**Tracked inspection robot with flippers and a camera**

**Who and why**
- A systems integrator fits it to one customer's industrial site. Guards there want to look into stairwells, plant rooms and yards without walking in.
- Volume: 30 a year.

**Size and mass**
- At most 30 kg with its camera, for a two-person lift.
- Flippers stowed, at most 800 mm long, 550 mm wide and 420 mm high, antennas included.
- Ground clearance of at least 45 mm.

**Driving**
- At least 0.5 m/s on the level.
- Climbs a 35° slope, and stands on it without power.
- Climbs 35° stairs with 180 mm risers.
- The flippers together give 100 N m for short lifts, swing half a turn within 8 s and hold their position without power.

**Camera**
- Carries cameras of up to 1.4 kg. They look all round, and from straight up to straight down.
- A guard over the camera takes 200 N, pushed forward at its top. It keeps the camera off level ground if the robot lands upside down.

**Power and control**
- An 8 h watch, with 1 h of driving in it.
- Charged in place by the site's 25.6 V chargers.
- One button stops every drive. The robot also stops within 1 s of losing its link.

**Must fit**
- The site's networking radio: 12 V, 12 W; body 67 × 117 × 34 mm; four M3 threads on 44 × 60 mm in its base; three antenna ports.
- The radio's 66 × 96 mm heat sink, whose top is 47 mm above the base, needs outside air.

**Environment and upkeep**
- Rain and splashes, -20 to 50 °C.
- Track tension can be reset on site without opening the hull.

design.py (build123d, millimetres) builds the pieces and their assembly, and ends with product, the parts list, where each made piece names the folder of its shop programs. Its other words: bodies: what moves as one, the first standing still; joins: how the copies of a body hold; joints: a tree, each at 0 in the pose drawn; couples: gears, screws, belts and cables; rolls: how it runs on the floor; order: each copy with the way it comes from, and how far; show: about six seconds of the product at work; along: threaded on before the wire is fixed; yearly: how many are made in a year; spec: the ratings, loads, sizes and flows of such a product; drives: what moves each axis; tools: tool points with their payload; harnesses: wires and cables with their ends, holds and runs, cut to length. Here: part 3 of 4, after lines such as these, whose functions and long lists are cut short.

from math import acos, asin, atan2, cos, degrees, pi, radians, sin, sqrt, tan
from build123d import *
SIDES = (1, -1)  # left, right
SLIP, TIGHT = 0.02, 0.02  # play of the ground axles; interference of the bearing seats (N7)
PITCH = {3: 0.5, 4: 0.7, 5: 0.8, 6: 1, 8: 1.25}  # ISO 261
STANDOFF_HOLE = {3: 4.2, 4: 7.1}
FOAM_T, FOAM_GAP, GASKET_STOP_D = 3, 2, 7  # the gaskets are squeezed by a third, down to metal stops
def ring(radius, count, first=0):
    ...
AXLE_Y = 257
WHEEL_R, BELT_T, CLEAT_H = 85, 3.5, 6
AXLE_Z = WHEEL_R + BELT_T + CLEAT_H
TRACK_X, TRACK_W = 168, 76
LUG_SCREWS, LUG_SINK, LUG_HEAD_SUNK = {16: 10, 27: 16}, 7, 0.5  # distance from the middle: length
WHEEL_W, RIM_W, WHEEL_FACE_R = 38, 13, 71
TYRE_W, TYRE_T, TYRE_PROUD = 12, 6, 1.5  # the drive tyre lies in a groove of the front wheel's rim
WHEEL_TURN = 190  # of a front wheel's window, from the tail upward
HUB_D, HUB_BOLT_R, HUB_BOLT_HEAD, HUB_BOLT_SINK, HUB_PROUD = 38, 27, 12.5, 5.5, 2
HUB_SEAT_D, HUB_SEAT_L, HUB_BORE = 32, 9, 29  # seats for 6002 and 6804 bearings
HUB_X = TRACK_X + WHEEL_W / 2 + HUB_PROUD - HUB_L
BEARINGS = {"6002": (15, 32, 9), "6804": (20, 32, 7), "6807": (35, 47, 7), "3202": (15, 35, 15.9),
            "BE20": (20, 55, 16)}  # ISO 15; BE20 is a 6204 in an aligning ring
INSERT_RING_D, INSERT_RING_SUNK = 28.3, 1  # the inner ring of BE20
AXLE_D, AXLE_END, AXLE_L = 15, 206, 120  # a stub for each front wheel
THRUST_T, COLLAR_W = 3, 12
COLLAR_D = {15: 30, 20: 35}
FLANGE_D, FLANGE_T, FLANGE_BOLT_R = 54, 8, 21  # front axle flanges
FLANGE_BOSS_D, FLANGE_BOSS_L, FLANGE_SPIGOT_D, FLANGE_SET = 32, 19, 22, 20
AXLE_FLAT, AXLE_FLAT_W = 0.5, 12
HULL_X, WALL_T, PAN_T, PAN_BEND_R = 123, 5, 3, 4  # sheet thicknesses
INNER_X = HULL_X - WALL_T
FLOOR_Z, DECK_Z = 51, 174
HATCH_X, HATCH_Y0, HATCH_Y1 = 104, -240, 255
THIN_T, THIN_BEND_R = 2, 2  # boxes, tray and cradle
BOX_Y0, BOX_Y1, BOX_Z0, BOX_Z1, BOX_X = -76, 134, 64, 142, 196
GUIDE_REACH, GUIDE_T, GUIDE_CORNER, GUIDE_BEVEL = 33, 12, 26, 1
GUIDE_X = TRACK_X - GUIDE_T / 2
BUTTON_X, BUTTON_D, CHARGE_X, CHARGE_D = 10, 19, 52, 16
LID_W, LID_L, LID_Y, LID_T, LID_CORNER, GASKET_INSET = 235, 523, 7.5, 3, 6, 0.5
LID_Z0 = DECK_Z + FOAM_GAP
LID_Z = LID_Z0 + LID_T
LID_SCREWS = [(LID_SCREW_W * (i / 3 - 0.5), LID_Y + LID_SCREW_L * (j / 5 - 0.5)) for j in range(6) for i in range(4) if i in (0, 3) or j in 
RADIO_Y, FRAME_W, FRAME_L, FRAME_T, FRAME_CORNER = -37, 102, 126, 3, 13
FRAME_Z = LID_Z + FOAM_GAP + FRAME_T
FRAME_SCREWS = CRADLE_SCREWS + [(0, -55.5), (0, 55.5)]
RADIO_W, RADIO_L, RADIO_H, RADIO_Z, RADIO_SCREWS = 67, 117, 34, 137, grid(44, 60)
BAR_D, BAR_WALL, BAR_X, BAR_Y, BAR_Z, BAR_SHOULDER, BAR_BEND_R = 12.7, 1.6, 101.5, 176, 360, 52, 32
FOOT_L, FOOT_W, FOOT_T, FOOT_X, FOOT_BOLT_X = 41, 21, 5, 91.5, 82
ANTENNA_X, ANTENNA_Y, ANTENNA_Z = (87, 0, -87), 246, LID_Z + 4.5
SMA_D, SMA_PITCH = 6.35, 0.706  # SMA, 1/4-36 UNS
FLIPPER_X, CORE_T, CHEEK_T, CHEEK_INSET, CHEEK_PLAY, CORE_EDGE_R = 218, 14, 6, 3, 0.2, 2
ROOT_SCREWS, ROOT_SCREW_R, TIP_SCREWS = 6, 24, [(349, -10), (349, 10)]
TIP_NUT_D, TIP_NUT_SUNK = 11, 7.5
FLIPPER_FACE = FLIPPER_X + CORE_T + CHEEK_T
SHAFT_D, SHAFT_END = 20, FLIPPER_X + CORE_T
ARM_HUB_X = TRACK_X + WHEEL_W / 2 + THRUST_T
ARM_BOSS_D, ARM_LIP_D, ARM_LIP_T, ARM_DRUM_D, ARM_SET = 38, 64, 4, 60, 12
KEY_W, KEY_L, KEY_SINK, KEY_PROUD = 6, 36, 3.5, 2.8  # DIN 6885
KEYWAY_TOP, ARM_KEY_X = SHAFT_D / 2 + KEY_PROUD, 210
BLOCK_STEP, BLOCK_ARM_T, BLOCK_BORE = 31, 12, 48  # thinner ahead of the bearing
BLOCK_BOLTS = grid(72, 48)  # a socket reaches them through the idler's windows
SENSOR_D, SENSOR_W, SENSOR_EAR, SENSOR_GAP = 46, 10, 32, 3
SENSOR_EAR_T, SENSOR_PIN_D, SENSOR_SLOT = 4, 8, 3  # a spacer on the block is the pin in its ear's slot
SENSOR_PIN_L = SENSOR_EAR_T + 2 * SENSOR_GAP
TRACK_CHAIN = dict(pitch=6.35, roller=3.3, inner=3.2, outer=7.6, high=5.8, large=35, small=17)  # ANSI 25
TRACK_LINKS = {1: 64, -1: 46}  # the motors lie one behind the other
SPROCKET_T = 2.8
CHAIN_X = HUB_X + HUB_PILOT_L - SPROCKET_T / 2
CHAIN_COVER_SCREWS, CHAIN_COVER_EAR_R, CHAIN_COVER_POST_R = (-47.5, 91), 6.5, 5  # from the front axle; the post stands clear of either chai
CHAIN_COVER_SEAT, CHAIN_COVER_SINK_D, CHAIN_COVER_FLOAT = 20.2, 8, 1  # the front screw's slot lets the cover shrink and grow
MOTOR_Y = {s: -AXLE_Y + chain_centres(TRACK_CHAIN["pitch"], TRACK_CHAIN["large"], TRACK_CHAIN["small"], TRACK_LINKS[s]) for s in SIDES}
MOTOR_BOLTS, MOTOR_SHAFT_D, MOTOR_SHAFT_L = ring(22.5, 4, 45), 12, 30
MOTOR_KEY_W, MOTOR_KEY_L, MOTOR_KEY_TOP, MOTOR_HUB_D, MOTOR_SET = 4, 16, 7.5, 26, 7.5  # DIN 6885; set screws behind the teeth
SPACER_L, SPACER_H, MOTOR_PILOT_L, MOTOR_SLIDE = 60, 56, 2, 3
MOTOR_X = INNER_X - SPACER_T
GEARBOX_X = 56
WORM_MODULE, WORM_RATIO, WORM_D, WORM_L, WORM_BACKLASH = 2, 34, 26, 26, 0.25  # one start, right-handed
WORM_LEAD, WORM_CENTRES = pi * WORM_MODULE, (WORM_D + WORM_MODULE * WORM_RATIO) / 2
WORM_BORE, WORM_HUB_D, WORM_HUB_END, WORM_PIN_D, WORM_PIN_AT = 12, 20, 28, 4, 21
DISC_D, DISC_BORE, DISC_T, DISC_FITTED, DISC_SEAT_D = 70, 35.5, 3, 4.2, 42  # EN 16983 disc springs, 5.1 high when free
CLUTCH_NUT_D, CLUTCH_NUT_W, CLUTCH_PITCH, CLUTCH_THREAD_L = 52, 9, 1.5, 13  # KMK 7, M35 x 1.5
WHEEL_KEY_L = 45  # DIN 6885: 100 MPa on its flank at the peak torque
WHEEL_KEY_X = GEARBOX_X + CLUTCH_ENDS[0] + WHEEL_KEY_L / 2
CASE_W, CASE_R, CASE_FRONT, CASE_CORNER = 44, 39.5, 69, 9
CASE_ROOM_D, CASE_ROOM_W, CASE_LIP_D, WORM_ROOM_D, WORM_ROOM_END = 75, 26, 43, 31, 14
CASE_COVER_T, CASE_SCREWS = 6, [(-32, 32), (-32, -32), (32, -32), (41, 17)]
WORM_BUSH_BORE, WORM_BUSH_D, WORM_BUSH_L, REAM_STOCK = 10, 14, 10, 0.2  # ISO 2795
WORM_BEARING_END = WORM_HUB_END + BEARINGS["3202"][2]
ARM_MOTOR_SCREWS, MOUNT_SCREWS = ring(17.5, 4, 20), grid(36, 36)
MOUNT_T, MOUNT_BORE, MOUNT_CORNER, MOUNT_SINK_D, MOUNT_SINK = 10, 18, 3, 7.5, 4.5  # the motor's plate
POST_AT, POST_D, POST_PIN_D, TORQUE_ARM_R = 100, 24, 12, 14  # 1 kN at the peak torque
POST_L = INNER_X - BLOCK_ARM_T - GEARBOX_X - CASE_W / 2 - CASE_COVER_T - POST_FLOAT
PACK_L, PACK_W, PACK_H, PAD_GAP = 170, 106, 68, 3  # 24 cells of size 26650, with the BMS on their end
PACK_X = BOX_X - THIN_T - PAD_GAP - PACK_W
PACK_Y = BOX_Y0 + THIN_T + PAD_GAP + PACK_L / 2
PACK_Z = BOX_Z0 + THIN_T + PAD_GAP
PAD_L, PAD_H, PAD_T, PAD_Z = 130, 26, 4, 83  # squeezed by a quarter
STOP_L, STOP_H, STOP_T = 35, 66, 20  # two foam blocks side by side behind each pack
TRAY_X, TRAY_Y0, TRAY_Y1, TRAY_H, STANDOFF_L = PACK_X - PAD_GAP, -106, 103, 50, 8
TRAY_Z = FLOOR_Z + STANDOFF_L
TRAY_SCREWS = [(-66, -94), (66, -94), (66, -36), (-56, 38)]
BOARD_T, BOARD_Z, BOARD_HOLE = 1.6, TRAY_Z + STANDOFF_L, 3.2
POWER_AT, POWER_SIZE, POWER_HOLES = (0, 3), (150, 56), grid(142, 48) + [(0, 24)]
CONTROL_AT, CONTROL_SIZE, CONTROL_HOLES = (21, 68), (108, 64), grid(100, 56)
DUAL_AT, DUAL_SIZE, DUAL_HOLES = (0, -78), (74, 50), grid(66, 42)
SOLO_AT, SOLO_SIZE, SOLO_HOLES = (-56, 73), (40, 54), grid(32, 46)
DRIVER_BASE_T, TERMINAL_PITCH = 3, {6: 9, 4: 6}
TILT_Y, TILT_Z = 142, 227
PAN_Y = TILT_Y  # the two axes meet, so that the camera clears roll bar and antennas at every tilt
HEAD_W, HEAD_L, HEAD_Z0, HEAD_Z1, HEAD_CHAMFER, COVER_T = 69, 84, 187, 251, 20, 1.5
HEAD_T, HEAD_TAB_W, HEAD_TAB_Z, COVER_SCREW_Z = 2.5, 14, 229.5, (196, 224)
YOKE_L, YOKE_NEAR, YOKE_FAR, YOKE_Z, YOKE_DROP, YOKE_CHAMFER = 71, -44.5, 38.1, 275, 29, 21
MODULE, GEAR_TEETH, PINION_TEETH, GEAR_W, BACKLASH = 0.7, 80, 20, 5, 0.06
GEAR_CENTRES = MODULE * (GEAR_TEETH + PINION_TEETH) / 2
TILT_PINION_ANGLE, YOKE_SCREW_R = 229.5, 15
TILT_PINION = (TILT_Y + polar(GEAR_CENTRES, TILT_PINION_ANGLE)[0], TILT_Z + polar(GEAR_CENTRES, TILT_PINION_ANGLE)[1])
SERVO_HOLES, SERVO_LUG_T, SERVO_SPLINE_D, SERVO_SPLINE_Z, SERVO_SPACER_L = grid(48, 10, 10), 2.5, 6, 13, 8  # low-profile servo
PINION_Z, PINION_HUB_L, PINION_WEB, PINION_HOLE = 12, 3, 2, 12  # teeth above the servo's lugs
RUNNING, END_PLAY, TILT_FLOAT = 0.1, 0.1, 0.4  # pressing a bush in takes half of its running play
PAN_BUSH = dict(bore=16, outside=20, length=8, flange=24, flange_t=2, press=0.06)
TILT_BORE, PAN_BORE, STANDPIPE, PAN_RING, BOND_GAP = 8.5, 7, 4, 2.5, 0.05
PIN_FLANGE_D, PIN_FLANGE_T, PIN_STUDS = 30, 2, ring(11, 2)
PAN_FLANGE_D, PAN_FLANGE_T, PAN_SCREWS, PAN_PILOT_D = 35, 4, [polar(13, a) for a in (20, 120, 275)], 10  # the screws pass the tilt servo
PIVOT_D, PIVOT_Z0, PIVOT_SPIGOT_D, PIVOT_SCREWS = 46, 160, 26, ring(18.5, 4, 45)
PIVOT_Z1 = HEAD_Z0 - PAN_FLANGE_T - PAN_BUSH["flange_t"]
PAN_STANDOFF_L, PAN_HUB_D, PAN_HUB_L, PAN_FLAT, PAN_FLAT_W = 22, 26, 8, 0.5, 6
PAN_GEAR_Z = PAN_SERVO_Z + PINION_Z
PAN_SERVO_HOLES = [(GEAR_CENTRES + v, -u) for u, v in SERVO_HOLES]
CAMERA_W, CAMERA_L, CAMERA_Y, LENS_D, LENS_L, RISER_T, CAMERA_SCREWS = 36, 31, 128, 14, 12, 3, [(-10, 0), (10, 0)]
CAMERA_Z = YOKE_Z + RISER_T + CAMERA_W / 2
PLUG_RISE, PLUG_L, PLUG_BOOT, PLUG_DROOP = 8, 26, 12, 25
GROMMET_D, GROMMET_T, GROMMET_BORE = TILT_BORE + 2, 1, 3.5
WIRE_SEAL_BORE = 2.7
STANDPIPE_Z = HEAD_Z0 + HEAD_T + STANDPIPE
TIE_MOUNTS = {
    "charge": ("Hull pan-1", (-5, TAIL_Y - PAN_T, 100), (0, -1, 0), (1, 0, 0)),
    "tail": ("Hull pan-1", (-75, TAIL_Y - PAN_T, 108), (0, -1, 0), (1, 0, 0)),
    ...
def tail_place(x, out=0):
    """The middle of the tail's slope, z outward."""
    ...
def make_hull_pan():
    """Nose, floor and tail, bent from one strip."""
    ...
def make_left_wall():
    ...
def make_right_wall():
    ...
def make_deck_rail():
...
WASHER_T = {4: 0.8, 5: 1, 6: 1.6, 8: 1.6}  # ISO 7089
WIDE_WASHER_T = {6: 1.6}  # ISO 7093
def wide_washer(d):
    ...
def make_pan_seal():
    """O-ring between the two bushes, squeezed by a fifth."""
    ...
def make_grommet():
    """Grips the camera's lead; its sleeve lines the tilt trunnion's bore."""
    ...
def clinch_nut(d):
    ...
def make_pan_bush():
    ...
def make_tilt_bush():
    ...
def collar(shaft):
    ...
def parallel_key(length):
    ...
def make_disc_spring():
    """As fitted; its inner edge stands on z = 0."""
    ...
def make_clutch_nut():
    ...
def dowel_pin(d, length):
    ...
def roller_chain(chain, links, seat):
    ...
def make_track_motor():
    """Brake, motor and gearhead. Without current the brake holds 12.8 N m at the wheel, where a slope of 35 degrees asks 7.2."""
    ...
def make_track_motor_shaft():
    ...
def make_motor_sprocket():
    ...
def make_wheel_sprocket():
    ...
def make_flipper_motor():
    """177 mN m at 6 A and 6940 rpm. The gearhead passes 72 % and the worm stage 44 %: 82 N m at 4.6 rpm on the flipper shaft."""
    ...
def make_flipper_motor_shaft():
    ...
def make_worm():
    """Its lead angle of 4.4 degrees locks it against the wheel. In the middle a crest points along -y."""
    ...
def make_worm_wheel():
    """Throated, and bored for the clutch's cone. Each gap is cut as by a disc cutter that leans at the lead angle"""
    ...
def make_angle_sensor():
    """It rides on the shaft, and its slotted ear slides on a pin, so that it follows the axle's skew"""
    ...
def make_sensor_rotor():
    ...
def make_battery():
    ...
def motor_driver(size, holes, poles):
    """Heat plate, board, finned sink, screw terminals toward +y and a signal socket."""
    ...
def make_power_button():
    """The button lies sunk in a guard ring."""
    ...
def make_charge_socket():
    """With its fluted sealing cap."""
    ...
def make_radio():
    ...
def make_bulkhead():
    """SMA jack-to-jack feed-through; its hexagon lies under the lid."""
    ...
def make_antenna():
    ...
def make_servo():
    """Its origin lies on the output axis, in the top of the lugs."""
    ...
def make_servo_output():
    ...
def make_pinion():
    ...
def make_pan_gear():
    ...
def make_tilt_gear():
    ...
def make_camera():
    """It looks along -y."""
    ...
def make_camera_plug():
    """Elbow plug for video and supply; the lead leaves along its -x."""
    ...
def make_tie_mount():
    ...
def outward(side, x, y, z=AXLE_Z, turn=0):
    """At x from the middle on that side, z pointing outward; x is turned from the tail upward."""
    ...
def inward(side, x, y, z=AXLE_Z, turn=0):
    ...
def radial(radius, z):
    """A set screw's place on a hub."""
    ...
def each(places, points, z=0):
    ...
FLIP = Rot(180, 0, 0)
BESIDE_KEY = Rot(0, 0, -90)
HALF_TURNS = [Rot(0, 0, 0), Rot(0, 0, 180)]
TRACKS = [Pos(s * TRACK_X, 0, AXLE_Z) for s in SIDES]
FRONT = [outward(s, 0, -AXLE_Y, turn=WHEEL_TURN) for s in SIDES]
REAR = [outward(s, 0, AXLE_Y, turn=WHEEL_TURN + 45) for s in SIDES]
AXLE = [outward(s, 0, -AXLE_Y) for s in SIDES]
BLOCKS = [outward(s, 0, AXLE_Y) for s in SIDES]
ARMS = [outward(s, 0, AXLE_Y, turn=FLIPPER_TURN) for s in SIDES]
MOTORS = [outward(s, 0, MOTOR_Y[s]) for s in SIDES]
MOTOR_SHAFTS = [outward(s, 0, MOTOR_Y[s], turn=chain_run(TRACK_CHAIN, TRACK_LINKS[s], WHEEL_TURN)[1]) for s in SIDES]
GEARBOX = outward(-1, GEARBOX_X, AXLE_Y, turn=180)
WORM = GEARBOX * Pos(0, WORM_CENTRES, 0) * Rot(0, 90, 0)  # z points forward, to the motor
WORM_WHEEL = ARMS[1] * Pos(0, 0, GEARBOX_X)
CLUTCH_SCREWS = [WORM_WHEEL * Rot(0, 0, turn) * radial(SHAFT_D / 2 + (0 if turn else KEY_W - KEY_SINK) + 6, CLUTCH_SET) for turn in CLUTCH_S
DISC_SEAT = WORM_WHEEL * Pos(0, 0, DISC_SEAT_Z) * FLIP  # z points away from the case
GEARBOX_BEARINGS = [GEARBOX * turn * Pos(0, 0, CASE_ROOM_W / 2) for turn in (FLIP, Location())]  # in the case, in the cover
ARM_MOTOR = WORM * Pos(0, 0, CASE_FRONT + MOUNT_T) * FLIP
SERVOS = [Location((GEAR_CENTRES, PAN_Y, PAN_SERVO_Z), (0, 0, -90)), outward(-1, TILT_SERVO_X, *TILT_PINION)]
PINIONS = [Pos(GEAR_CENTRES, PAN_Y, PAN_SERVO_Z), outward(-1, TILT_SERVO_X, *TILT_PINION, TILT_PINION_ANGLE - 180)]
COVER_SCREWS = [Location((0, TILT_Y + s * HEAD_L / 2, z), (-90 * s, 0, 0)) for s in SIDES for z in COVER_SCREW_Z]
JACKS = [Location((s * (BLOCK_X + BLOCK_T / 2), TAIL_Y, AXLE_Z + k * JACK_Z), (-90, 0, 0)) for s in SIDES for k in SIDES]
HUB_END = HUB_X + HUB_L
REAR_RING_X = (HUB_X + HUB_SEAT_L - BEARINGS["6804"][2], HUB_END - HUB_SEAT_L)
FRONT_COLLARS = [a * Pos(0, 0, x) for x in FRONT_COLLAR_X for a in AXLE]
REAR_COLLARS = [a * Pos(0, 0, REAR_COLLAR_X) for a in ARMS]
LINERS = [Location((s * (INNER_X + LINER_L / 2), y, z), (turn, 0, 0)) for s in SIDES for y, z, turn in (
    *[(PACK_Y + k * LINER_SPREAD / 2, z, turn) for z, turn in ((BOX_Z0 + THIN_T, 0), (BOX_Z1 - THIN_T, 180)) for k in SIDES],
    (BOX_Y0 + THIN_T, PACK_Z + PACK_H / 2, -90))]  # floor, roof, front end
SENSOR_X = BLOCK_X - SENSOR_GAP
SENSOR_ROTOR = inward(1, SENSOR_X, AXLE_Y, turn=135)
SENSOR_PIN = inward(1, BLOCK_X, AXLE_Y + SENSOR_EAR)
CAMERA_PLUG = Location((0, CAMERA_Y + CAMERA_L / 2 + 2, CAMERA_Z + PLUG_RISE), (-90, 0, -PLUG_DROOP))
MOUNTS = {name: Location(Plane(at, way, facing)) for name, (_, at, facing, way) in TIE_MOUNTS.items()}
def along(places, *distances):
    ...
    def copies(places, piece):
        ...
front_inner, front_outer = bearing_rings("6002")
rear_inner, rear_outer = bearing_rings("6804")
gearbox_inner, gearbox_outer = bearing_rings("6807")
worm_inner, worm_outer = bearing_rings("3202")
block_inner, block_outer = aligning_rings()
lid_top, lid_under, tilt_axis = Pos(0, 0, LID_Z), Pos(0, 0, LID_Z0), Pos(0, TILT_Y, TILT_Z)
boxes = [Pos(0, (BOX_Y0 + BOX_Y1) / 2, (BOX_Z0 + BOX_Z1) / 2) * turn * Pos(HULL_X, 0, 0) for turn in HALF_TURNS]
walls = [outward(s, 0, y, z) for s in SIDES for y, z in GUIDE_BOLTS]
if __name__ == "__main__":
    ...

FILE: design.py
    feet = [Pos(0, BAR_Y, LID_Z) * turn for turn in HALF_TURNS]
    lugs, (inner, outer) = [track * lug for track in TRACKS for lug in LUG_STATIONS], LUG_SCREWS
    aerials = [Pos(x, ANTENNA_Y, 0) for x in ANTENNA_X]

    assembly = Compound(children=[
        Location() * make_hull_pan(),  # Hull pan-1
        outward(1, INNER_X, 0, 0) * make_left_wall(),  # Left wall-1
        outward(1, -HULL_X, 0, 0) * make_right_wall(),  # Right wall-1
        *copies([Pos(0, LID_Y, DECK_Z - PAN_T) * turn for turn in HALF_TURNS], make_deck_rail()),  # Deck rail
        *copies(boxes, make_box_shell()),  # Box shell
        *copies([b * Pos(0, s * (BOX_Y1 - BOX_Y0 - THIN_T) / 2, 0) * Rot(90, 0, 0) for b in boxes for s in SIDES], make_box_end()),  # Box end
        *copies([Pos(x, y, DECK_Z - PAN_T) * FLIP for x, y in LID_SCREWS], clinch_nut(4)),  # Deck nut
        *copies([Pos(x, y, FLOOR_Z) for x, y in TRAY_SCREWS], turned([(STANDOFF_HOLE[4], STANDOFF_L)], 4)),  # Floor standoff
        *copies(along(walls, HULL_X), make_guide_spacer()),  # Guide spacer
        *copies([outward(1, s * TRACK_X - GUIDE_T / 2, 0, 0) for s in SIDES], make_track_guide()),  # Track guide
        *copies(along(walls, GUIDE_X + GUIDE_T), washer(5)),  # Guide washer
        *copies(along(walls, GUIDE_X + GUIDE_T + WASHER_T[5]), screw("ISO4762", 5, 65)),  # Guide bolt
        *copies([w * FLIP for w in along(walls, INNER_X)], lock_nut(5)),  # Guide nut

        *copies([a * FLIP for a in along(AXLE, INNER_X)], make_axle_flange()),  # Axle flange
        *copies(each(AXLE, ring(FLANGE_BOLT_R, 3), HULL_X), screw("ISO7380", 5, 12)),  # Flange screw
        *copies([a * radial(AXLE_D / 2 - AXLE_FLAT + 8, INNER_X - FLANGE_SET) for a in AXLE], screw("ISO4026", 6, 8)),  # Axle set screw
        *copies(along(AXLE, AXLE_END - AXLE_L), make_front_axle()),  # Front axle
        *copies(FRONT_COLLARS, collar(AXLE_D)),  # Front collar
        *copies([c * radial(AXLE_D / 2 + 6, COLLAR_W / 2) for c in FRONT_COLLARS], screw("ISO4026", 6, 6)),  # Front collar screw
        *copies([a * FLIP for a in along(AXLE, HUB_X)] + along(AXLE, HUB_END), make_front_thrust_washer()),  # Front thrust washer
        *copies(along(AXLE, HUB_X, HUB_END - HUB_SEAT_L), front_inner),  # Front inner ring
        *copies(along(AXLE, HUB_X, HUB_END - HUB_SEAT_L), front_outer),  # Front outer ring
        *copies(along(AXLE, HUB_X + HUB_SEAT_L), make_front_spacer()),  # Front spacer
        *copies(along(FRONT + REAR, HUB_X), make_wheel_hub()),  # Wheel hub
        *copies(along(FRONT, TRACK_X), make_drive_wheel()),  # Drive wheel
        *copies(along(FRONT, TRACK_X - TYRE_W / 2), make_drive_tyre()),  # Drive tyre
        *copies(along(REAR, TRACK_X), make_idler_wheel()),  # Idler wheel
        *copies(each(FRONT + REAR, ring(HUB_BOLT_R, 3, 60), TRACK_X - WHEEL_W / 2), make_wheel_sleeve()),  # Wheel sleeve
        *copies(each(FRONT + REAR, ring(HUB_BOLT_R, 3, 60), TRACK_X + WHEEL_W / 2 - HUB_BOLT_SINK), screw("ISO4762", 5, 40)),  # Wheel bolt
        *copies(along(FRONT, CHAIN_X - SPROCKET_T / 2), make_wheel_sprocket()),  # Wheel sprocket
        *copies([p * FLIP for p in each(FRONT, ring(HUB_BOLT_R, 3), CHAIN_X - SPROCKET_T / 2)], screw("ISO7380", 5, 10)),  # Sprocket screw
        *copies(TRACKS, make_track()),  # Track
        *copies(lugs, make_lug()),  # Lug
        *copies(each(lugs, [(inner, 0)], BELT_T - LUG_HEAD_SUNK), lug_screw(LUG_SCREWS[inner])),  # Short lug screw
        *copies(each(lugs, [(outer, 0)], BELT_T - LUG_HEAD_SUNK), lug_screw(LUG_SCREWS[outer])),  # Long lug screw

        *copies(along(MOTORS, MOTOR_X), make_track_motor()),  # Track motor
        *copies(along(MOTOR_SHAFTS, MOTOR_X), make_track_motor_shaft()),  # Track motor shaft
        *copies(along(MOTORS, MOTOR_X), make_motor_spacer()),  # Motor spacer
        *copies(along(MOTORS, MOTOR_X + MOTOR_PILOT_L), make_motor_gasket()),  # Motor gasket
        *copies(each(MOTORS, MOTOR_BOLTS, HULL_X), washer(5)),  # Motor washer
        *copies(each(MOTORS, MOTOR_BOLTS, HULL_X + WASHER_T[5]), screw("ISO4017", 5, 20)),  # Motor bolt
        *copies(along(MOTOR_SHAFTS, CHAIN_X), make_motor_sprocket()),  # Motor sprocket
        *copies([m * turn * radial(seat + 6, CHAIN_X - MOTOR_SET) for m in MOTOR_SHAFTS for turn, seat in ((Location(), MOTOR_KEY_TOP), (BESIDE_KEY, MOTOR_SHAFT_D / 2))],
                screw("ISO4026", 5, 6)),  # Motor set screw
        outward(1, CHAIN_X, -AXLE_Y) * roller_chain(TRACK_CHAIN, TRACK_LINKS[1], WHEEL_TURN),  # Left chain-1
        outward(1, -CHAIN_X, -AXLE_Y) * roller_chain(TRACK_CHAIN, TRACK_LINKS[-1], WHEEL_TURN),  # Right chain-1
        *copies(along(AXLE, HULL_X), make_chain_cover()),  # Chain cover
        *copies(each(AXLE, [(x, 0) for x in CHAIN_COVER_SCREWS], HULL_X + CHAIN_COVER_SEAT), screw("ISO4762", 4, 25)),  # Chain cover screw

        inward(-1, INNER_X, AXLE_Y) * make_drive_block(),  # Drive block-1
        inward(1, INNER_X, AXLE_Y) * make_bearing_block(),  # Bearing block-1
        *copies([b * FLIP for b in along(BLOCKS, INNER_X)], block_inner),  # Block inner ring
        *copies([b * FLIP for b in along(BLOCKS, INNER_X)], block_outer),  # Block outer ring
        *copies(along(ARMS, INNER_X - INSERT_RING_SUNK), make_shaft_sleeve()),  # Shaft sleeve
        *copies(each(BLOCKS, BLOCK_BOLTS, HULL_X), wide_washer(6)),  # Block washer
        *copies(each(BLOCKS, BLOCK_BOLTS, HULL_X + WIDE_WASHER_T[6]), screw("ISO4017", 6, 20)),  # Block bolt
        *copies(JACKS, washer(6)),  # Jack washer
        *copies(along(JACKS, WASHER_T[6]), screw("ISO4017", 6, 25)),  # Jack bolt
        ARMS[0] * make_flipper_shaft(),  # Flipper shaft-1
        *copies([a * FLIP for a in along(ARMS, REAR_RING_X[0])] + along(ARMS, ARM_HUB_X - THRUST_T), make_rear_thrust_washer()),  # Rear thrust washer
        *copies(REAR_COLLARS, collar(SHAFT_D)),  # Rear collar
        *copies([c * radial(SHAFT_D / 2 + 6, COLLAR_W / 2) for c in REAR_COLLARS], screw("ISO4026", 6, 6)),  # Rear collar screw
        *copies(along(ARMS, *REAR_RING_X), rear_inner),  # Rear inner ring
        *copies(along(ARMS, *REAR_RING_X), rear_outer),  # Rear outer ring
        *copies(along(ARMS, HUB_X + HUB_SEAT_L), make_rear_spacer()),  # Rear spacer
        *copies(each(ARMS, [(SHAFT_D / 2 - KEY_SINK, 0)], ARM_KEY_X), parallel_key(KEY_L)),  # Key
        *copies(along(ARMS, ARM_HUB_X), make_flipper_hub()),  # Flipper hub
        *copies([a * radial(SHAFT_D / 2 - KEY_SINK + KEY_W + 6, ARM_HUB_X + ARM_SET) for a in ARMS], screw("ISO4026", 5, 6)),  # Key screw
        *copies(along(ARMS, FLIPPER_X), make_flipper_core()),  # Flipper core
        *copies(along(ARMS, FLIPPER_X + CORE_T), make_flipper_plate()),  # Flipper plate
        *copies(each(ARMS, ring(ROOT_SCREW_R, ROOT_SCREWS, 30), FLIPPER_FACE), screw("ISO10642", 5, 16)),  # Root screw
        *copies(along(ARMS, FLIPPER_FACE), screw("ISO10642", 5, 16)),  # Shaft end screw
        *copies(each(ARMS, TIP_SCREWS, FLIPPER_FACE), screw("ISO10642", 4, 20)),  # Tip screw
        *copies([p * FLIP for p in each(ARMS, TIP_SCREWS, FLIPPER_X + TIP_NUT_SUNK)], washer(4)),  # Tip washer
        *copies([p * FLIP for p in each(ARMS, TIP_SCREWS, FLIPPER_X + TIP_NUT_SUNK - WASHER_T[4])], lock_nut(4)),  # Tip nut
        inward(1, SENSOR_X, AXLE_Y) * make_angle_sensor(),  # Angle sensor-1
        SENSOR_ROTOR * make_sensor_rotor(),  # Sensor rotor-1
        SENSOR_ROTOR * radial(SHAFT_D / 2 + 4, SENSOR_W + 3.5) * screw("ISO4026", 3, 4),  # Sensor set screw-1
        SENSOR_PIN * turned([(SENSOR_PIN_D, SENSOR_PIN_L)], 4.3),  # Sensor spacer-1
        SENSOR_PIN * Pos(0, 0, SENSOR_PIN_L) * screw("ISO4762", 4, 20),  # Sensor screw-1
        GEARBOX * make_gearbox_case(),  # Gearbox case-1
        GEARBOX * Pos(0, 0, CASE_W / 2) * make_gearbox_cover(),  # Gearbox cover-1
        *copies(each([GEARBOX], CASE_SCREWS, CASE_W / 2 + CASE_COVER_T), screw("ISO4762", 5, 16)),  # Gearbox screw
        *copies(GEARBOX_BEARINGS, gearbox_inner),  # Gearbox inner ring
        *copies(GEARBOX_BEARINGS, gearbox_outer),  # Gearbox outer ring
        WORM_WHEEL * make_worm_wheel(),  # Worm wheel-1
        WORM_WHEEL * make_clutch_hub(),  # Clutch hub-1
        DISC_SEAT * make_clutch_washer(),  # Clutch washer-1
        *copies([DISC_SEAT * Pos(0, 0, THRUST_T), DISC_SEAT * Pos(0, 0, THRUST_T + 2 * DISC_FITTED) * FLIP], make_disc_spring()),  # Disc spring
        DISC_SEAT * Pos(0, 0, THRUST_T + 2 * DISC_FITTED) * make_clutch_nut(),  # Clutch nut-1

        ARMS[1] * Pos(SHAFT_D / 2 - KEY_SINK, 0, WHEEL_KEY_X) * parallel_key(WHEEL_KEY_L),  # Worm wheel key-1
        *copies(CLUTCH_SCREWS, screw("ISO4026", 5, 6)),  # Flipper set screw
        WORM * make_worm(),  # Worm-1
        WORM * make_worm_shaft(),  # Worm shaft-1
        WORM * BESIDE_KEY * radial(-WORM_HUB_D / 2, WORM_PIN_AT) * dowel_pin(WORM_PIN_D, WORM_HUB_D),  # Worm pin-1
        WORM * Pos(0, 0, -WORM_ROOM_END - WORM_BUSH_L) * spacer(WORM_BUSH_D + 2 * TIGHT, WORM_BUSH_BORE, WORM_BUSH_L),  # Worm bush-1
        WORM * Pos(0, 0, WORM_HUB_END) * worm_inner,  # Worm inner ring-1
        WORM * Pos(0, 0, WORM_HUB_END) * worm_outer,  # Worm outer ring-1
        WORM * Pos(0, 0, WORM_BEARING_END) * make_bearing_retainer(),  # Bearing retainer-1
        ARM_MOTOR * make_flipper_motor(),  # Flipper motor-1
        ARM_MOTOR * make_flipper_motor_shaft(),  # Flipper motor shaft-1
        ARM_MOTOR * make_motor_plate(),  # Motor plate-1
        *copies(each([ARM_MOTOR], ARM_MOTOR_SCREWS, MOUNT_T - MOUNT_SINK), screw("ISO4762", 4, 12)),  # Gearhead screw
        *copies([p * FLIP for p in each([ARM_MOTOR], MOUNT_SCREWS)], screw("ISO4762", 4, 20)),  # Motor plate screw
        GEARBOX * Pos(POST_AT, 0, INNER_X - BLOCK_ARM_T - POST_L - GEARBOX_X) * make_torque_post(),  # Torque post-1
        GEARBOX * Pos(POST_AT, 0, INNER_X - GEARBOX_X) * screw("ISO10642", 8, 25),  # Post bolt-1

        *copies([outward(s, PACK_X, PACK_Y, PACK_Z + PACK_H / 2) for s in SIDES], make_battery()),  # Battery
        *copies([outward(s, x, PACK_Y, PAD_Z) for x in (BOX_X - THIN_T - PAD_T, TRAY_X) for s in SIDES], make_battery_pad()),  # Battery pad
        *copies(LINERS, make_battery_liner()),  # Battery liner
        *copies([outward(s, HULL_X + k * STOP_T, BOX_Y1 - THIN_T - STOP_L / 2, PACK_Z + PACK_H / 2) for s in SIDES for k in (0, 1)], make_battery_stop()),  # Battery stop
        Pos(0, 0, TRAY_Z) * make_tray(),  # Tray-1
        *copies([Pos(x, y, TRAY_Z + THIN_T) for x, y in TRAY_SCREWS], screw("ISO7380", 4, 8)),  # Tray screw
        *copies([Pos(x, y, TRAY_Z) for x, y in BOARD_POSTS], turned([(STANDOFF_HOLE[3], STANDOFF_L)], 3)),  # Board standoff
        Pos(*POWER_AT, BOARD_Z) * make_power_board(),  # Power board-1
        Pos(*CONTROL_AT, BOARD_Z) * make_control_board(),  # Control board-1
        *copies([Pos(x, y, BOARD_Z + BOARD_T) for x, y in BOARD_POSTS], screw("ISO7380", 3, 6)),  # Board screw
        Pos(*DUAL_AT, TRAY_Z + THIN_T) * motor_driver(DUAL_SIZE, DUAL_HOLES, 6),  # Track driver-1
        Pos(*SOLO_AT, TRAY_Z + THIN_T) * motor_driver(SOLO_SIZE, SOLO_HOLES, 4),  # Flipper driver-1
        *copies([Pos(x, y, TRAY_Z) * FLIP for x, y in DRIVER_NUTS], clinch_nut(3)),  # Driver nut
        *copies([Pos(x, y, TRAY_Z + THIN_T + DRIVER_BASE_T) for x, y in DRIVER_NUTS], screw("ISO7380", 3, 8)),  # Driver screw
        tail_place(BUTTON_X) * make_power_button(),  # Power button-1
        tail_place(BUTTON_X, -PAN_T) * FLIP * panel_nut(BUTTON_D, 22, 3),  # Button nut-1
        tail_place(CHARGE_X) * make_charge_socket(),  # Charge socket-1
        tail_place(CHARGE_X, -PAN_T) * FLIP * panel_nut(CHARGE_D, 19, 3),  # Socket nut-1

        Pos(0, 0, DECK_Z) * make_lid_gasket(),  # Lid gasket-1
        *copies(each([Pos(0, 0, DECK_Z)], LID_SCREWS) + each([Pos(0, RADIO_Y, LID_Z)], FRAME_SCREWS), turned([(GASKET_STOP_D, FOAM_GAP)], 4.3)),  # Gasket stop
        lid_under * make_lid(),  # Lid-1
        *copies(each([lid_top], LID_SCREWS), screw("ISO7380", 4, 10)),  # Lid screw
        Pos(0, RADIO_Y, LID_Z) * make_radio_gasket(),  # Radio gasket-1
        Pos(0, RADIO_Y, FRAME_Z - FRAME_T) * make_radio_frame(),  # Radio frame-1
        *copies(each([Pos(0, RADIO_Y, FRAME_Z)], FRAME_SCREWS), screw("ISO7380", 4, 12)),  # Frame screw
        *copies([Pos(x, RADIO_Y + y, LID_Z0 - THIN_T * bool(x)) * FLIP for x, y in FRAME_SCREWS], clinch_nut(4)),  # Frame nut
        Pos(0, RADIO_Y, RADIO_Z) * make_radio_cradle(),  # Radio cradle-1
        Pos(0, RADIO_Y, RADIO_Z) * make_radio(),  # Radio-1
        *copies(each([Pos(0, RADIO_Y, RADIO_Z - THIN_T) * FLIP], RADIO_SCREWS), screw("ISO7380", 3, 8)),  # Radio screw
        *copies(along(aerials, LID_Z0), make_bulkhead()),  # Bulkhead
        *copies(along(aerials, LID_Z), panel_nut(SMA_D, 8, 2)),  # Bulkhead nut
        *copies(along(aerials, ANTENNA_Z), make_antenna()),  # Antenna
        Pos(0, BAR_Y, LID_Z + FOOT_T) * make_roll_bar(),  # Roll bar-1
        *copies(each(feet, [(FOOT_X, 0)]), make_roll_bar_foot()),  # Roll bar foot
        *copies(each(feet, [(FOOT_BOLT_X, 0)], FOOT_T) + each(feet, [(FOOT_BOLT_X, 0)], -LID_T - WASHER_T[8]), washer(8)),  # Foot washer
        *copies(each(feet, [(FOOT_BOLT_X, 0)], FOOT_T + WASHER_T[8]), screw("ISO4017", 8, 22)),  # Foot bolt
        *copies([p * FLIP for p in each(feet, [(FOOT_BOLT_X, 0)], -LID_T - WASHER_T[8])], lock_nut(8)),  # Foot nut

        Pos(0, PAN_Y, PIVOT_Z0) * make_pan_housing(),  # Pan housing-1
        *copies([Pos(0, PAN_Y, PIVOT_Z1), Pos(0, PAN_Y, PIVOT_Z0) * FLIP], make_pan_bush()),  # Pan bush
        Pos(0, PAN_Y, PIVOT_Z0 + PAN_BUSH["length"] + PAN_RING / 2) * make_pan_seal(),  # Pan seal-1
        *copies(each([Pos(0, PAN_Y, LID_Z)], PIVOT_SCREWS), screw("ISO7380", 4, 10)),  # Pan housing screw
        Pos(0, PAN_Y, PIVOT_Z0 - THIN_T) * make_pan_plate(),  # Pan plate-1
        *copies(each([Pos(0, PAN_Y, PIVOT_Z0 - THIN_T) * FLIP], PIVOT_SCREWS), screw("ISO7380", 4, 8)),  # Pan plate screw
        *copies([Pos(x, PAN_Y + y, PIVOT_Z0) * FLIP for x, y in PAN_SERVO_HOLES], turned([(STANDOFF_HOLE[3], PAN_STANDOFF_L)], 3)),  # Servo standoff
        *copies([p * FLIP for p in each(SERVOS[:1], SERVO_HOLES, -SERVO_LUG_T)], screw("ISO7380", 3, 8)),  # Pan servo screw
        Pos(0, PAN_Y, PAN_GEAR_Z - PAN_HUB_L) * make_pan_tube(),  # Pan tube-1
        Pos(0, PAN_Y, STANDPIPE_Z) * turned([(PAN_BORE, STANDPIPE), (PAN_BORE + 2, GROMMET_T)], WIRE_SEAL_BORE, -STANDPIPE),  # Wire seal-1
        Pos(0, PAN_Y, PAN_GEAR_Z) * make_pan_gear(),  # Pan gear-1
        Pos(0, PAN_Y, PAN_GEAR_Z) * radial((PAN_BUSH["bore"] - RUNNING) / 2 - PAN_FLAT + 5, -PAN_HUB_L / 2) * screw("ISO4026", 4, 5),  # Pan set screw-1
        *copies(SERVOS, make_servo()),  # Servo
        *copies(PINIONS, make_servo_output()),  # Servo output
        *copies(PINIONS, make_pinion()),  # Pinion
        *copies(along(PINIONS, SERVO_SPLINE_Z + PINION_WEB), screw("ISO7380", 3, 8)),  # Pinion screw
        tilt_axis * make_head_frame(),  # Head frame-1
        *copies(each([Pos(0, PAN_Y, HEAD_Z0 + HEAD_T)], PAN_SCREWS), screw("ISO7380", 3, 6)),  # Head screw
        *copies(each(SERVOS[1:], SERVO_HOLES), turned([(5, SERVO_SPACER_L)], 3.2)),  # Servo spacer
        *copies(each(SERVOS[1:], SERVO_HOLES, SERVO_SPACER_L + HEAD_T), screw("ISO7380", 3, 20)),  # Tilt servo screw
        *copies([p * FLIP * Rot(0, 0, 30) for p in each(SERVOS[1:], SERVO_HOLES, -SERVO_LUG_T)], lock_nut(3)),  # Tilt servo nut
        tilt_axis * make_head_cover(),  # Head cover-1
        *copies(COVER_SCREWS, screw("ISO7380", 3, 6)),  # Cover screw
        *copies([p * FLIP for p in along(COVER_SCREWS, -COVER_T - HEAD_T)], clinch_nut(3)),  # Cover nut
        *copies([outward(s, HEAD_W / 2, TILT_Y, TILT_Z) for s in SIDES], make_tilt_bush()),  # Tilt bush
        outward(1, YOKE_NEAR + HEAD_T, TILT_Y, TILT_Z) * make_tilt_gear(),  # Tilt gear-1
        outward(1, YOKE_NEAR + HEAD_T, TILT_Y, TILT_Z) * make_tilt_trunnion(),  # Tilt trunnion-1
        inward(1, YOKE_FAR, TILT_Y, TILT_Z) * make_tilt_pin(),  # Tilt pin-1
        *copies(each([outward(1, YOKE_FAR - HEAD_T, TILT_Y, TILT_Z)], PIN_STUDS), turned([(3, 10)])),  # Tilt pin stud
        *copies(each([outward(1, YOKE_FAR + PIN_FLANGE_T, TILT_Y, TILT_Z)], PIN_STUDS), lock_nut(3)),  # Tilt pin nut
        tilt_axis * make_tilt_bracket(),  # Tilt bracket-1
        *copies(each([outward(-1, -YOKE_NEAR, TILT_Y, TILT_Z)], ring(YOKE_SCREW_R, 4)), screw("ISO7380", 3, 6)),  # Bracket screw
        Pos(0, CAMERA_Y, YOKE_Z) * make_camera_riser(),  # Camera riser-1
        Pos(0, CAMERA_Y, CAMERA_Z) * make_camera(),  # Camera-1
        *copies(each([Pos(0, CAMERA_Y, YOKE_Z - HEAD_T) * FLIP], CAMERA_SCREWS), screw("ISO7380", 3, 12)),  # Camera screw
        CAMERA_PLUG * make_camera_plug(),  # Camera plug-1
        outward(-1, -YOKE_NEAR, TILT_Y, TILT_Z) * make_grommet(),  # Grommet-1
        *copies(MOUNTS.values(), make_tie_mount()),  # Tie mount
    ])


# ================================================================ product

PAINT, GLOSS, BLACK, POLY = "#232326 paint", "#0f0f10 paint", "blackened steel", "#2a2928 plastic"
SHEET, BAR, STRONG, ANODISED = "aluminium 5052-H32", "aluminium 6061-T6", "aluminium 7075-T6", "black anodised aluminium"
UP, DOWN, FORE, AFT, LEFT, RIGHT = [0, 0, 1], [0, 0, -1], [0, -1, 0], [0, 1, 0], [1, 0, 0], [-1, 0, 0]
NAME = {1: "left", -1: "right"}
NUMBER = {1: 1, -1: 2}


def some(piece, *numbers):
    return [f"{piece}-{n}" for n in numbers]


def every(piece, count, batch=1):
    """The copies of one batch, counted from 1."""
    return some(piece, *range(count * (batch - 1) + 1, count * batch + 1))


def thread(d, start, end, male=False, pitch=None):
    return {"male": male, "d": d, "pitch": pitch or PITCH[d], "from": list(start), "to": list(end)}


def tapped(d, points, z0, z1):
    return [thread(d, (x, y, z0), (x, y, z1)) for x, y in points]


def made(material, finish, *names):
    return {name: {"folder": name.lower().replace(" ", "_"), "material": material, "finish": finish} for name in names}


def standard(finish, names):
    return {name: {"bought": sold_as, "finish": finish} for name, sold_as in names.items()}


def unit(sold_as, material, finish, grams, threads=()):
    return {"bought": sold_as, "material": material, "finish": finish, "grams": grams, "threads": list(threads)}


def put(names, way, travel=30):
    return {"put": names if isinstance(names, list) else [names], "from": list(way), "travel": travel}


def first(*names):
    return {"put": list(names)}


def pointing(place, axis="z"):
    return list(getattr(place, axis + "_axis").direction)


TRACK_MOTOR = "brushed DC motor 24 V 70 W with 52 mm planetary gearhead 26:1, 136 rpm, 4.4 N m, keyed shaft, and spring-applied brake 0.24 N m"
FLIPPER_MOTOR = "brushed DC motor 24 V 150 W, maxon RE 40, with 42 mm planetary gearhead GP 42 C 43:1, 161 rpm, 5.5 N m, keyed shaft"
SERVO = "multi-turn servo, 5 turns, low profile, 6 to 7.4 V, 1.1 N m, with potentiometer and JST PH socket"
SENSOR = "through-shaft absolute angle encoder 3.3 V, bore 20, on its own bearings, with slotted torque arm"
GEARBOX_BEARING = "sealed ball bearing 6807-2RS, 35 x 47 x 7"
WORM_BEARING = "sealed double-row angular contact ball bearing 3202-2RS, 15 x 35 x 15.9"
ALIGNING_BEARING = "self-aligning ball bearing BE20, 20 x 55 x 16, with aligning ring and lip seals"

PIECES = {
    **made(SHEET, PAINT, "Hull pan", "Left wall", "Right wall", "Deck rail", "Box shell", "Box end", "Lid", "Radio frame",
           "Head frame", "Head cover", "Tilt bracket", "Camera riser"),
    **made(SHEET, "aluminium", "Radio cradle", "Tray", "Motor spacer", "Pan plate"),
    **made("structural steel S355", GLOSS, "Roll bar foot", "Roll bar"),
    **made(STRONG, "#48484a anodised aluminium", "Flipper plate"),
    **made(BAR, ANODISED, "Wheel hub", "Guide spacer", "Shaft sleeve", "Pan housing", "Pan tube", "Tilt pin", "Tilt trunnion"),
    **made(BAR, "aluminium", "Front spacer", "Rear spacer", "Axle flange", "Bearing block", "Drive block", "Motor plate",
           "Gearbox case", "Gearbox cover", "Bearing retainer"),
    **made(STRONG, "aluminium", "Torque post"),
    **made("HDPE", POLY, "Drive wheel", "Idler wheel", "Track guide", "Chain cover", "Lug"),
    **made("HDPE", "#3c3c3e plastic", "Flipper core"),
    **made("rubber NBR", "#302e2b rubber", "Drive tyre"),
    **made("foam", "black foam", "Lid gasket", "Radio gasket", "Motor gasket", "Battery pad", "Battery liner", "Battery stop"),  # closed-cell EPDM sponge
    **made("steel C45", BLACK, "Worm shaft", "Flipper shaft", "Front axle"),
    **made(STRONG, ANODISED, "Flipper hub", "Wheel sleeve"),
    **made("phosphor bronze", "bronze", "Front thrust washer", "Rear thrust washer"),
    **made("FR4", "green plastic", "Power board", "Control board"),
    **made("steel C45", BLACK, "Clutch hub", "Clutch washer"),
    **standard(BLACK, {
        "Lid screw": "ISO7380 M4x10", "Guide bolt": "ISO4762 M5x65", "Flange screw": "ISO7380 M5x12", "Wheel bolt": "ISO4762 M5x40",
        "Sprocket screw": "ISO7380 M5x10", "Root screw": "ISO10642 M5x16", "Shaft end screw": "ISO10642 M5x16", "Tip screw": "ISO10642 M4x20",
        "Cover screw": "ISO7380 M3x6", "Pan housing screw": "ISO7380 M4x10", "Short lug screw": "WOOD 3x10", "Long lug screw": "WOOD 3x16",
        "Axle set screw": "ISO4026 M6x8", "Front collar screw": "ISO4026 M6x6", "Rear collar screw": "ISO4026 M6x6", "Motor set screw": "ISO4026 M5x6",
        "Key screw": "ISO4026 M5x6", "Sensor set screw": "ISO4026 M3x4", "Flipper set screw": "ISO4026 M5x6", "Pan set screw": "ISO4026 M4x5",
        "Guide washer": "ISO7089 M5", "Tip washer": "ISO7089 M4", "Tip nut": "ISO10511 M4", "Chain cover screw": "ISO4762 M4x25",
        "Gearbox screw": "ISO4762 M5x16", "Gearhead screw": "ISO4762 M4x12", "Motor plate screw": "ISO4762 M4x20", "Worm pin": "ISO2338 4x20",
        "Post bolt": "ISO10642 M8x25", "Block bolt": "ISO4017 M6x20"}),  # these two of class 10.9, at 24 and 13 N m
    **standard("black rubber", {"Pan seal": "ORING 16x2.5"}),
    **standard("stainless steel", {
        "Deck nut": "CLINCH M4", "Frame nut": "CLINCH M4", "Driver nut": "CLINCH M3", "Cover nut": "CLINCH M3",
        "Floor standoff": "STANDOFF M4x8", "Board standoff": "STANDOFF M3x8", "Servo standoff": "STANDOFF M3x22",
        "Guide nut": "ISO7040 M5", "Foot nut": "ISO7040 M8", "Tilt servo nut": "ISO10511 M3", "Tilt pin nut": "ISO10511 M3",
        "Motor washer": "ISO7089 M5", "Jack washer": "ISO7089 M6", "Foot washer": "ISO7089 M8",
        "Motor bolt": "ISO4017 M5x20", "Jack bolt": "ISO4017 M6x25", "Foot bolt": "ISO4017 M8x22",
        "Sensor screw": "ISO4762 M4x20", "Tray screw": "ISO7380 M4x8",
        "Board screw": "ISO7380 M3x6", "Driver screw": "ISO7380 M3x8", "Frame screw": "ISO7380 M4x12", "Radio screw": "ISO7380 M3x8",
        "Pan plate screw": "ISO7380 M4x8", "Pan servo screw": "ISO7380 M3x8", "Pinion screw": "ISO7380 M3x8", "Head screw": "ISO7380 M3x6",
        "Tilt servo screw": "ISO7380 M3x20", "Tilt pin stud": "STUD M3x10", "Bracket screw": "ISO7380 M3x6", "Camera screw": "ISO7380 M3x12"}),
    **standard(BLACK, {
        "Front inner ring": "BEARING 6002", "Front outer ring": "BEARING 6002", "Rear inner ring": "BEARING 6804", "Rear outer ring": "BEARING 6804"}),
    "Block inner ring": unit(ALIGNING_BEARING, "steel", "steel", 35),
    "Block outer ring": unit(ALIGNING_BEARING, "steel", BLACK, 155),
    "Gearbox inner ring": unit(GEARBOX_BEARING, "steel", "steel", 11),
    "Gearbox outer ring": unit(GEARBOX_BEARING, "steel", BLACK, 18),
    "Worm inner ring": unit(WORM_BEARING, "steel", "steel", 20),
    "Worm outer ring": unit(WORM_BEARING, "steel", BLACK, 46),
    "Worm bush": unit("sintered bronze bush 10 x 14 x 10", "sintered bronze", "bronze", 5),
    "Pan bush": unit("flanged sintered bronze bush 16 x 20 x 10, flange 24 x 2", "sintered bronze", "bronze", 9.5),
    "Tilt bush": unit("flanged wrapped bronze bush 12 x 14 x 5, flange 18 x 1", "phosphor bronze", "bronze", 2.6),
    "Worm": unit("bored worm, module 2, one start, right-handed, pitch diameter 26, bore 12, case-hardened and ground", "steel", "steel", 108),
    "Worm wheel": unit("worm wheel, module 2, 34 teeth, bored to order, 52 with taper 1:3", "phosphor bronze", "bronze", 360),
    "Disc spring": unit("disc spring EN 16983, 70 x 35.5 x 3, 5.1 mm free", "spring steel", BLACK, 67),
    "Clutch nut": unit("slotted lock nut KMK 7, M35 x 1.5, with locking insert", "steel", "steel", 80,
                       [thread(BEARINGS["6807"][0], (0, 0, 0), (0, 0, CLUTCH_NUT_W), pitch=CLUTCH_PITCH)]),
    "Track": unit("cleated conveyor belt 76 x 3.5, polyester fabric with rubber on both faces, 10 N/mm at 1 %, spliced endless to 1562 and punched to order; "
                  "a matched pair slit from one sleeve, within 4 of each other",
                  "rubber NBR", "#302e2b rubber", 600),
    "Wheel sprocket": unit("plate sprocket ANSI 25, 35 teeth, bore 38, three holes on 54", "steel", BLACK, 58),
    "Pan gear": unit("spur gear with hub, module 0.7, 80 teeth, bore 16", "aluminium", "aluminium", 38,
                     [thread(4, (PAN_HUB_D / 2, 0, -PAN_HUB_L / 2), (PAN_BUSH["bore"] / 2, 0, -PAN_HUB_L / 2))]),
    "Tilt gear": unit("hub-mount spur gear, module 0.7, 80 teeth, bore 12, four M3 on 30", "aluminium", "aluminium", 31, tapped(3, ring(YOKE_SCREW_R, 4), 0, GEAR_W)),
    "Front collar": unit("set collar 15 x 30 x 12", "steel", BLACK, 48, [thread(6, (COLLAR_D[AXLE_D] / 2, 0, COLLAR_W / 2), (AXLE_D / 2, 0, COLLAR_W / 2))]),
    "Rear collar": unit("set collar 20 x 35 x 12", "steel", BLACK, 59, [thread(6, (COLLAR_D[SHAFT_D] / 2, 0, COLLAR_W / 2), (SHAFT_D / 2, 0, COLLAR_W / 2))]),
    "Block washer": unit("wide washer ISO 7093, 6.4 x 18 x 1.6", "steel", BLACK, 2.8),
    "Gasket stop": unit("spacer 7 x 4.3 x 2", "aluminium", "aluminium", 0.13),
    "Key": unit("parallel key DIN 6885 A 6 x 6 x 36", "steel", "steel", 10),
    "Worm wheel key": unit("parallel key DIN 6885 A 6 x 6 x 45", "steel", "steel", 12),
    "Sensor spacer": unit("spacer 8 x 4.3 x 10", "aluminium", "aluminium", 1),
    "Servo spacer": unit("spacer 5 x 3.2 x 8", "aluminium", "aluminium", 0.3),
    "Track motor": unit(TRACK_MOTOR, "steel", "zinc steel", 1700, tapped(5, MOTOR_BOLTS, 0, -12)),
    "Track motor shaft": unit(TRACK_MOTOR, "steel", "steel", 40),
    "Motor sprocket": unit("sprocket ANSI 25, 17 teeth, bore 12 keyed", "steel", BLACK, 46,
                           [thread(5, (MOTOR_HUB_D / 2, 0, -MOTOR_SET), (MOTOR_KEY_TOP, 0, -MOTOR_SET)),
                            thread(5, (0, -MOTOR_HUB_D / 2, -MOTOR_SET), (0, -MOTOR_SHAFT_D / 2, -MOTOR_SET))]),
    "Left chain": unit("roller chain ANSI 25, 64 links with master link", "steel", BLACK, 57),
    "Right chain": unit("roller chain ANSI 25, 46 links with master link", "steel", BLACK, 41),
    "Flipper motor": unit(FLIPPER_MOTOR, "steel", "zinc steel", 900, tapped(4, ARM_MOTOR_SCREWS, 0, -10)),  # motor 480 g, gearhead 460 g with its shaft
    "Flipper motor shaft": unit(FLIPPER_MOTOR, "steel", "steel", 40),
    "Angle sensor": unit(SENSOR, "PBT-GF30", "black plastic", 25),
    "Sensor rotor": unit(SENSOR, "aluminium", "aluminium", 14, [thread(3, (14, 0, SENSOR_W + 3.5), (SHAFT_D / 2, 0, SENSOR_W + 3.5))]),
    "Battery": unit("LiFePO4 battery pack 25.6 V 9.6 Ah with BMS protection, thermistor and XT60 lead", "PVC", "#27519c plastic", 2250),
    "Track driver": unit("dual brushed motor driver 24 V 2 x 25 A with current sensing", "aluminium", "#a8261e paint", 90),
    "Flipper driver": unit("brushed motor driver 24 V 20 A with current sensing", "aluminium", "#a8261e paint", 55),
    "Power button": unit("latching push button switch 19 mm, 36 V 5 A, IP67, with guard ring", "aluminium", "black plastic", 22, [thread(BUTTON_D, (0, 0, 0), (0, 0, -14), True, 1)]),
    "Button nut": unit("panel nut M19 x 1", "brass", "nickel", 4, [thread(BUTTON_D, (0, 0, 0), (0, 0, 3), pitch=1)]),
    "Charge socket": unit("charge socket 16 mm, 2 poles, 5 A, with sealing cap", "zinc", "black plastic", 18, [thread(CHARGE_D, (0, 0, 0), (0, 0, -10), True, 1)]),
    "Socket nut": unit("panel nut M16 x 1", "brass", "nickel", 3, [thread(CHARGE_D, (0, 0, 0), (0, 0, 3), pitch=1)]),
    "Radio": unit("MPU5 networking radio with video encoder, 12 V 12 W", "aluminium", "#1b1b1d paint", 520, tapped(3, RADIO_SCREWS, 0, 8)),
    "Bulkhead": unit("SMA bulkhead feed-through 50 ohm", "brass", "nickel", 6, [thread(SMA_D, (0, 0, 0), (0, 0, 12.5), True, SMA_PITCH)]),
    "Bulkhead nut": unit("SMA panel nut 1/4-36", "brass", "nickel", 0.4, [thread(SMA_D, (0, 0, 0), (0, 0, 2), pitch=SMA_PITCH)]),
    "Antenna": unit("gooseneck antenna 2.4 GHz, SMA", "ABS", "#1c1c1d plastic", 55, [thread(SMA_D, (0, 0, 0), (0, 0, 5), pitch=SMA_PITCH)]),
    "Servo": unit(SERVO, "PA6-GF30", "black plastic", 56),
    "Servo output": unit(SERVO, "steel", "steel", 2, [thread(3, (0, 0, SERVO_SPLINE_Z), (0, 0, 3))]),
    "Pinion": unit("servo pinion, module 0.7, 20 teeth, 25T spline", "brass", "brass", 7),
    "Camera": unit("miniature 3G-SDI camera 12 V 2 W with M12 lens", "aluminium", "#1e2122 paint", 85,
                   tapped(3, CAMERA_SCREWS, -CAMERA_W / 2, 7 - CAMERA_W / 2) + [thread(10, (0, CAMERA_L / 2, PLUG_RISE), (0, CAMERA_L / 2 + 12, PLUG_RISE), True, 0.75)]),
    "Grommet": unit("push-in sleeve grommet 10.5, bore 3.5", "rubber EPDM", "black rubber", 0.7),
    "Wire seal": unit("push-in sealing grommet 7, for six wires", "rubber EPDM", "black rubber", 0.5),  # each wire has a tight hole of its own
    "Tie mount": unit("self-adhesive cable tie mount 13 x 13", "PA6", "black plastic", 0.4),
    "Camera plug": unit("elbow plug with coax and two supply contacts, screw lock", "zinc", "black plastic", 16, [thread(10, (0, 0, 0), (0, 0, 10), pitch=0.75)]),
}

MOUNT = dict(zip(TIE_MOUNTS, every("Tie mount", len(TIE_MOUNTS))))
BODIES = {
    "hull": ["Hull pan-1"],
    **{f"{NAME[s]} drive wheel": [f"Wheel hub-{n}", f"Wheel sprocket-{n}", f"Drive wheel-{n}", f"Drive tyre-{n}", *some("Front outer ring", n, n + 2),
                                  *every("Wheel sleeve", 3, n), *every("Wheel bolt", 3, n), *every("Sprocket screw", 3, n)] for s, n in NUMBER.items()},
    **{f"{NAME[s]} idler wheel": [f"Wheel hub-{n + 2}", f"Idler wheel-{n}", *some("Rear outer ring", n, n + 2),
                                  *every("Wheel sleeve", 3, n + 2), *every("Wheel bolt", 3, n + 2)] for s, n in NUMBER.items()},
    **{f"{NAME[s]} motor shaft": [f"Track motor shaft-{n}", f"Motor sprocket-{n}", *every("Motor set screw", 2, n)] for s, n in NUMBER.items()},
    "flipper pair": ["Flipper shaft-1", "Worm wheel-1", "Worm wheel key-1", *every("Flipper set screw", 2), "Sensor rotor-1", "Sensor set screw-1",
                     "Clutch hub-1", "Clutch washer-1", *every("Disc spring", 2), "Clutch nut-1",
                     *every("Block inner ring", 2), *every("Gearbox inner ring", 2), *every("Rear inner ring", 4), *every("Shaft sleeve", 2),
                     *every("Rear spacer", 2), *every("Rear thrust washer", 4), *every("Rear collar", 2), *every("Rear collar screw", 2), *every("Key", 2),
                     *every("Key screw", 2), *every("Flipper hub", 2), *every("Flipper core", 2), *every("Flipper plate", 2),
                     *every("Root screw", 2 * ROOT_SCREWS), *every("Shaft end screw", 2), *every("Tip screw", 4), *every("Tip washer", 4), *every("Tip nut", 4)],
    "flipper motor shaft": ["Worm shaft-1", "Worm-1", "Worm pin-1", "Worm inner ring-1", "Flipper motor shaft-1"],
    "head": ["Head frame-1", "Head cover-1", "Pan tube-1", "Pan gear-1", "Pan set screw-1", "Servo-2", "Wire seal-1", *every("Tilt bush", 2), *every("Head screw", len(PAN_SCREWS)),
             *every("Servo spacer", 4), *every("Tilt servo screw", 4), *every("Tilt servo nut", 4), *every("Cover screw", 4), *every("Cover nut", 4)],
    "camera": ["Tilt bracket-1", "Tilt gear-1", "Tilt trunnion-1", "Tilt pin-1", "Camera riser-1", "Camera-1", "Camera plug-1", "Grommet-1",
               *every("Tilt pin stud", 2), *every("Tilt pin nut", 2), *every("Bracket screw", 4), *every("Camera screw", 2)],
    "pan pinion": ["Servo output-1", "Pinion-1", "Pinion screw-1"],
    "tilt pinion": ["Servo output-2", "Pinion-2", "Pinion screw-2"],
}


def joined(names, to, how):
    return [[name, to, how] for name in names]


WALL = {1: "Left wall-1", -1: "Right wall-1"}
BLOCK = {1: "Bearing block-1", -1: "Drive block-1"}
NUT_SEATS = [f"Deck rail-{1 if x > 0 else 2}" if HATCH_Y0 < y < HATCH_Y1 else "Hull pan-1" for x, y in LID_SCREWS]
# Screws without a lock nut have medium threadlocker, which also seals their threads; what is bolted to or through hull and lid
# is bedded in non-setting sealant. Neither is listed as a join
JOINS = [
    *[join for s, n in NUMBER.items() for join in [
        *joined(["Hull pan-1", f"Deck rail-{n}", f"Box shell-{n}", *every("Box end", 2, n)], WALL[s], "weld"),  # TIG, as all welds here
        [f"Deck rail-{n}", "Hull pan-1", "weld"], *joined(every("Box end", 2, n), f"Box shell-{n}", "weld"),
        [f"Roll bar foot-{n}", "Roll bar-1", "weld"],
        *joined(some("Front outer ring", n, n + 2), f"Wheel hub-{n}", "press"),
        *joined(some("Rear outer ring", n, n + 2), f"Wheel hub-{n + 2}", "press"),
        [f"Block outer ring-{n}", BLOCK[s], "press"],
        *joined(every("Wheel sleeve", 3, n), f"Drive wheel-{n}", "press"), *joined(every("Wheel sleeve", 3, n + 2), f"Idler wheel-{n}", "press"),
        *joined(every("Battery liner", 5, n)[:4], f"Box shell-{n}", "glue"), [f"Battery liner-{5 * n}", f"Box end-{n + 1}", "glue"],
        *joined(every("Battery stop", 2, n), f"Box end-{3 * n - 2}", "glue"),
        [f"Battery pad-{n}", f"Box shell-{n}", "glue"], [f"Battery pad-{n + 2}", "Tray-1", "glue"]]],  # self-adhesive foam
    *[[nut, seat, "press"] for nut, seat in zip(every("Deck nut", len(LID_SCREWS)), NUT_SEATS)],
    *joined(every("Floor standoff", 4), "Hull pan-1", "press"),
    *joined(every("Board standoff", len(BOARD_POSTS)) + every("Driver nut", len(DRIVER_NUTS)), "Tray-1", "press"),
    *joined(every("Frame nut", 4), "Radio cradle-1", "press"), *joined(some("Frame nut", 5, 6), "Lid-1", "press"),
    *joined(every("Pan bush", 2), "Pan housing-1", "press"), *joined(every("Servo standoff", 4), "Pan plate-1", "press"),
    *joined(every("Tilt pin stud", 2), "Tilt bracket-1", "press"), ["Tilt trunnion-1", "Tilt gear-1", "glue"],
    *joined(["Worm bush-1", "Gearbox outer ring-1"], "Gearbox case-1", "press"), ["Gearbox outer ring-2", "Gearbox cover-1", "press"],
    *joined(["Worm inner ring-1", "Worm pin-1"], "Worm shaft-1", "press"),
    *joined(every("Tilt bush", 2) + every("Cover nut", 4), "Head frame-1", "press"), ["Grommet-1", "Tilt bracket-1", "press"], ["Wire seal-1", "Pan tube-1", "press"],
    *[[MOUNT[name], stuck_to, "glue"] for name, (stuck_to, *_) in TIE_MOUNTS.items()],
]


def hinge(name, on, moves, at, axis=LEFT, **more):
    return {"name": name, "type": "hinge", "on": on, "moves": moves, "at": list(at), "axis": axis, **more}


JOINTS = [
    hinge("flippers", "hull", "flipper pair", (0, AXLE_Y, AXLE_Z), range=[-270, 90]),  # a full turn
    *[joint for s in SIDES for joint in [
        hinge(f"{NAME[s]} track", "hull", f"{NAME[s]} drive wheel", (s * TRACK_X, -AXLE_Y, AXLE_Z)),
        hinge(f"{NAME[s]} idler", "hull", f"{NAME[s]} idler wheel", (s * TRACK_X, AXLE_Y, AXLE_Z)),  # its bearings sit on the flipper shaft
        hinge(f"{NAME[s]} motor", "hull", f"{NAME[s]} motor shaft", (s * MOTOR_X, MOTOR_Y[s], AXLE_Z))]],
    hinge("flipper motor", "hull", "flipper motor shaft", (-GEARBOX_X, AXLE_Y, AXLE_Z + WORM_CENTRES), FORE),
    hinge("pan", "hull", "head", (0, PAN_Y, LID_Z), UP, range=[-180, 180]),
    hinge("tilt", "head", "camera", (0, TILT_Y, TILT_Z), range=[-90, 90]),
    hinge("pan servo", "hull", "pan pinion", (GEAR_CENTRES, PAN_Y, PAN_GEAR_Z), UP),
    hinge("tilt servo", "head", "tilt pinion", (-HEAD_W / 2, *TILT_PINION)),
]

COUPLES = [
    *[couple for s, n in NUMBER.items() for couple in [
        {"follows": f"{NAME[s]} motor", "drive": f"{NAME[s]} track", "between": [f"Motor sprocket-{n}", f"Wheel sprocket-{n}"], "belt": f"{NAME[s].title()} chain-1"},
        {"follows": f"{NAME[s]} idler", "drive": f"{NAME[s]} track", "between": [f"Idler wheel-{n}", f"Drive tyre-{n}"], "belt": f"Track-{n}"}]],
    {"follows": "flipper motor", "drive": "flippers", "ratio": -WORM_RATIO, "between": ["Worm-1", "Worm wheel-1"]},
    {"follows": "pan servo", "drive": "pan", "ratio": -GEAR_TEETH / PINION_TEETH, "between": ["Pinion-1", "Pan gear-1"]},
    {"follows": "tilt servo", "drive": "tilt", "ratio": -GEAR_TEETH / PINION_TEETH, "between": ["Pinion-2", "Tilt gear-1"]},
]


def both_sides(steps):
    """The steps for the left side, then for the right: n numbers the side's copies, out points away from the hull."""
    return [step for s, n in NUMBER.items() for step in steps(s, n, [s, 0, 0], [-s, 0, 0])]


def deck_nuts(where):
    return [nut for nut, point in zip(every("Deck nut", len(LID_SCREWS)), LID_SCREWS) if where(*point)]


def hull_steps(s, n, out, back):
    return [{"group": f"rail {n}", "steps": [first(f"Deck rail-{n}"), put(deck_nuts(lambda x, y: s * x > 0 and HATCH_Y0 < y < HATCH_Y1), DOWN)]},
            put(WALL[s], out), put(f"@rail {n}", UP), put(f"Box shell-{n}", out), put(every("Box end", 2, n), out, 90)]


def block_steps(s, n, out, back):
    """Each block goes in with what it carries: the left with the angle sensor's pin, the right with the torque post."""
    carried = {1: [put("Sensor spacer-1", back), put("Sensor screw-1", back)],
               -1: [put("Torque post-1", back), put("Post bolt-1", out)]}[s]
    return [{"group": f"block {n}", "steps": [first(BLOCK[s]), put([f"Block outer ring-{n}", f"Block inner ring-{n}"], out), *carried]},
            {"put": [f"@block {n}"], "path": [[-s * 3, 0, 0], [0, -70, 0], [-s * 17, 0, 0], [0, 0, 140]]},
            put(every("Block washer", 4, n), out), put(every("Block bolt", 4, n), out)]
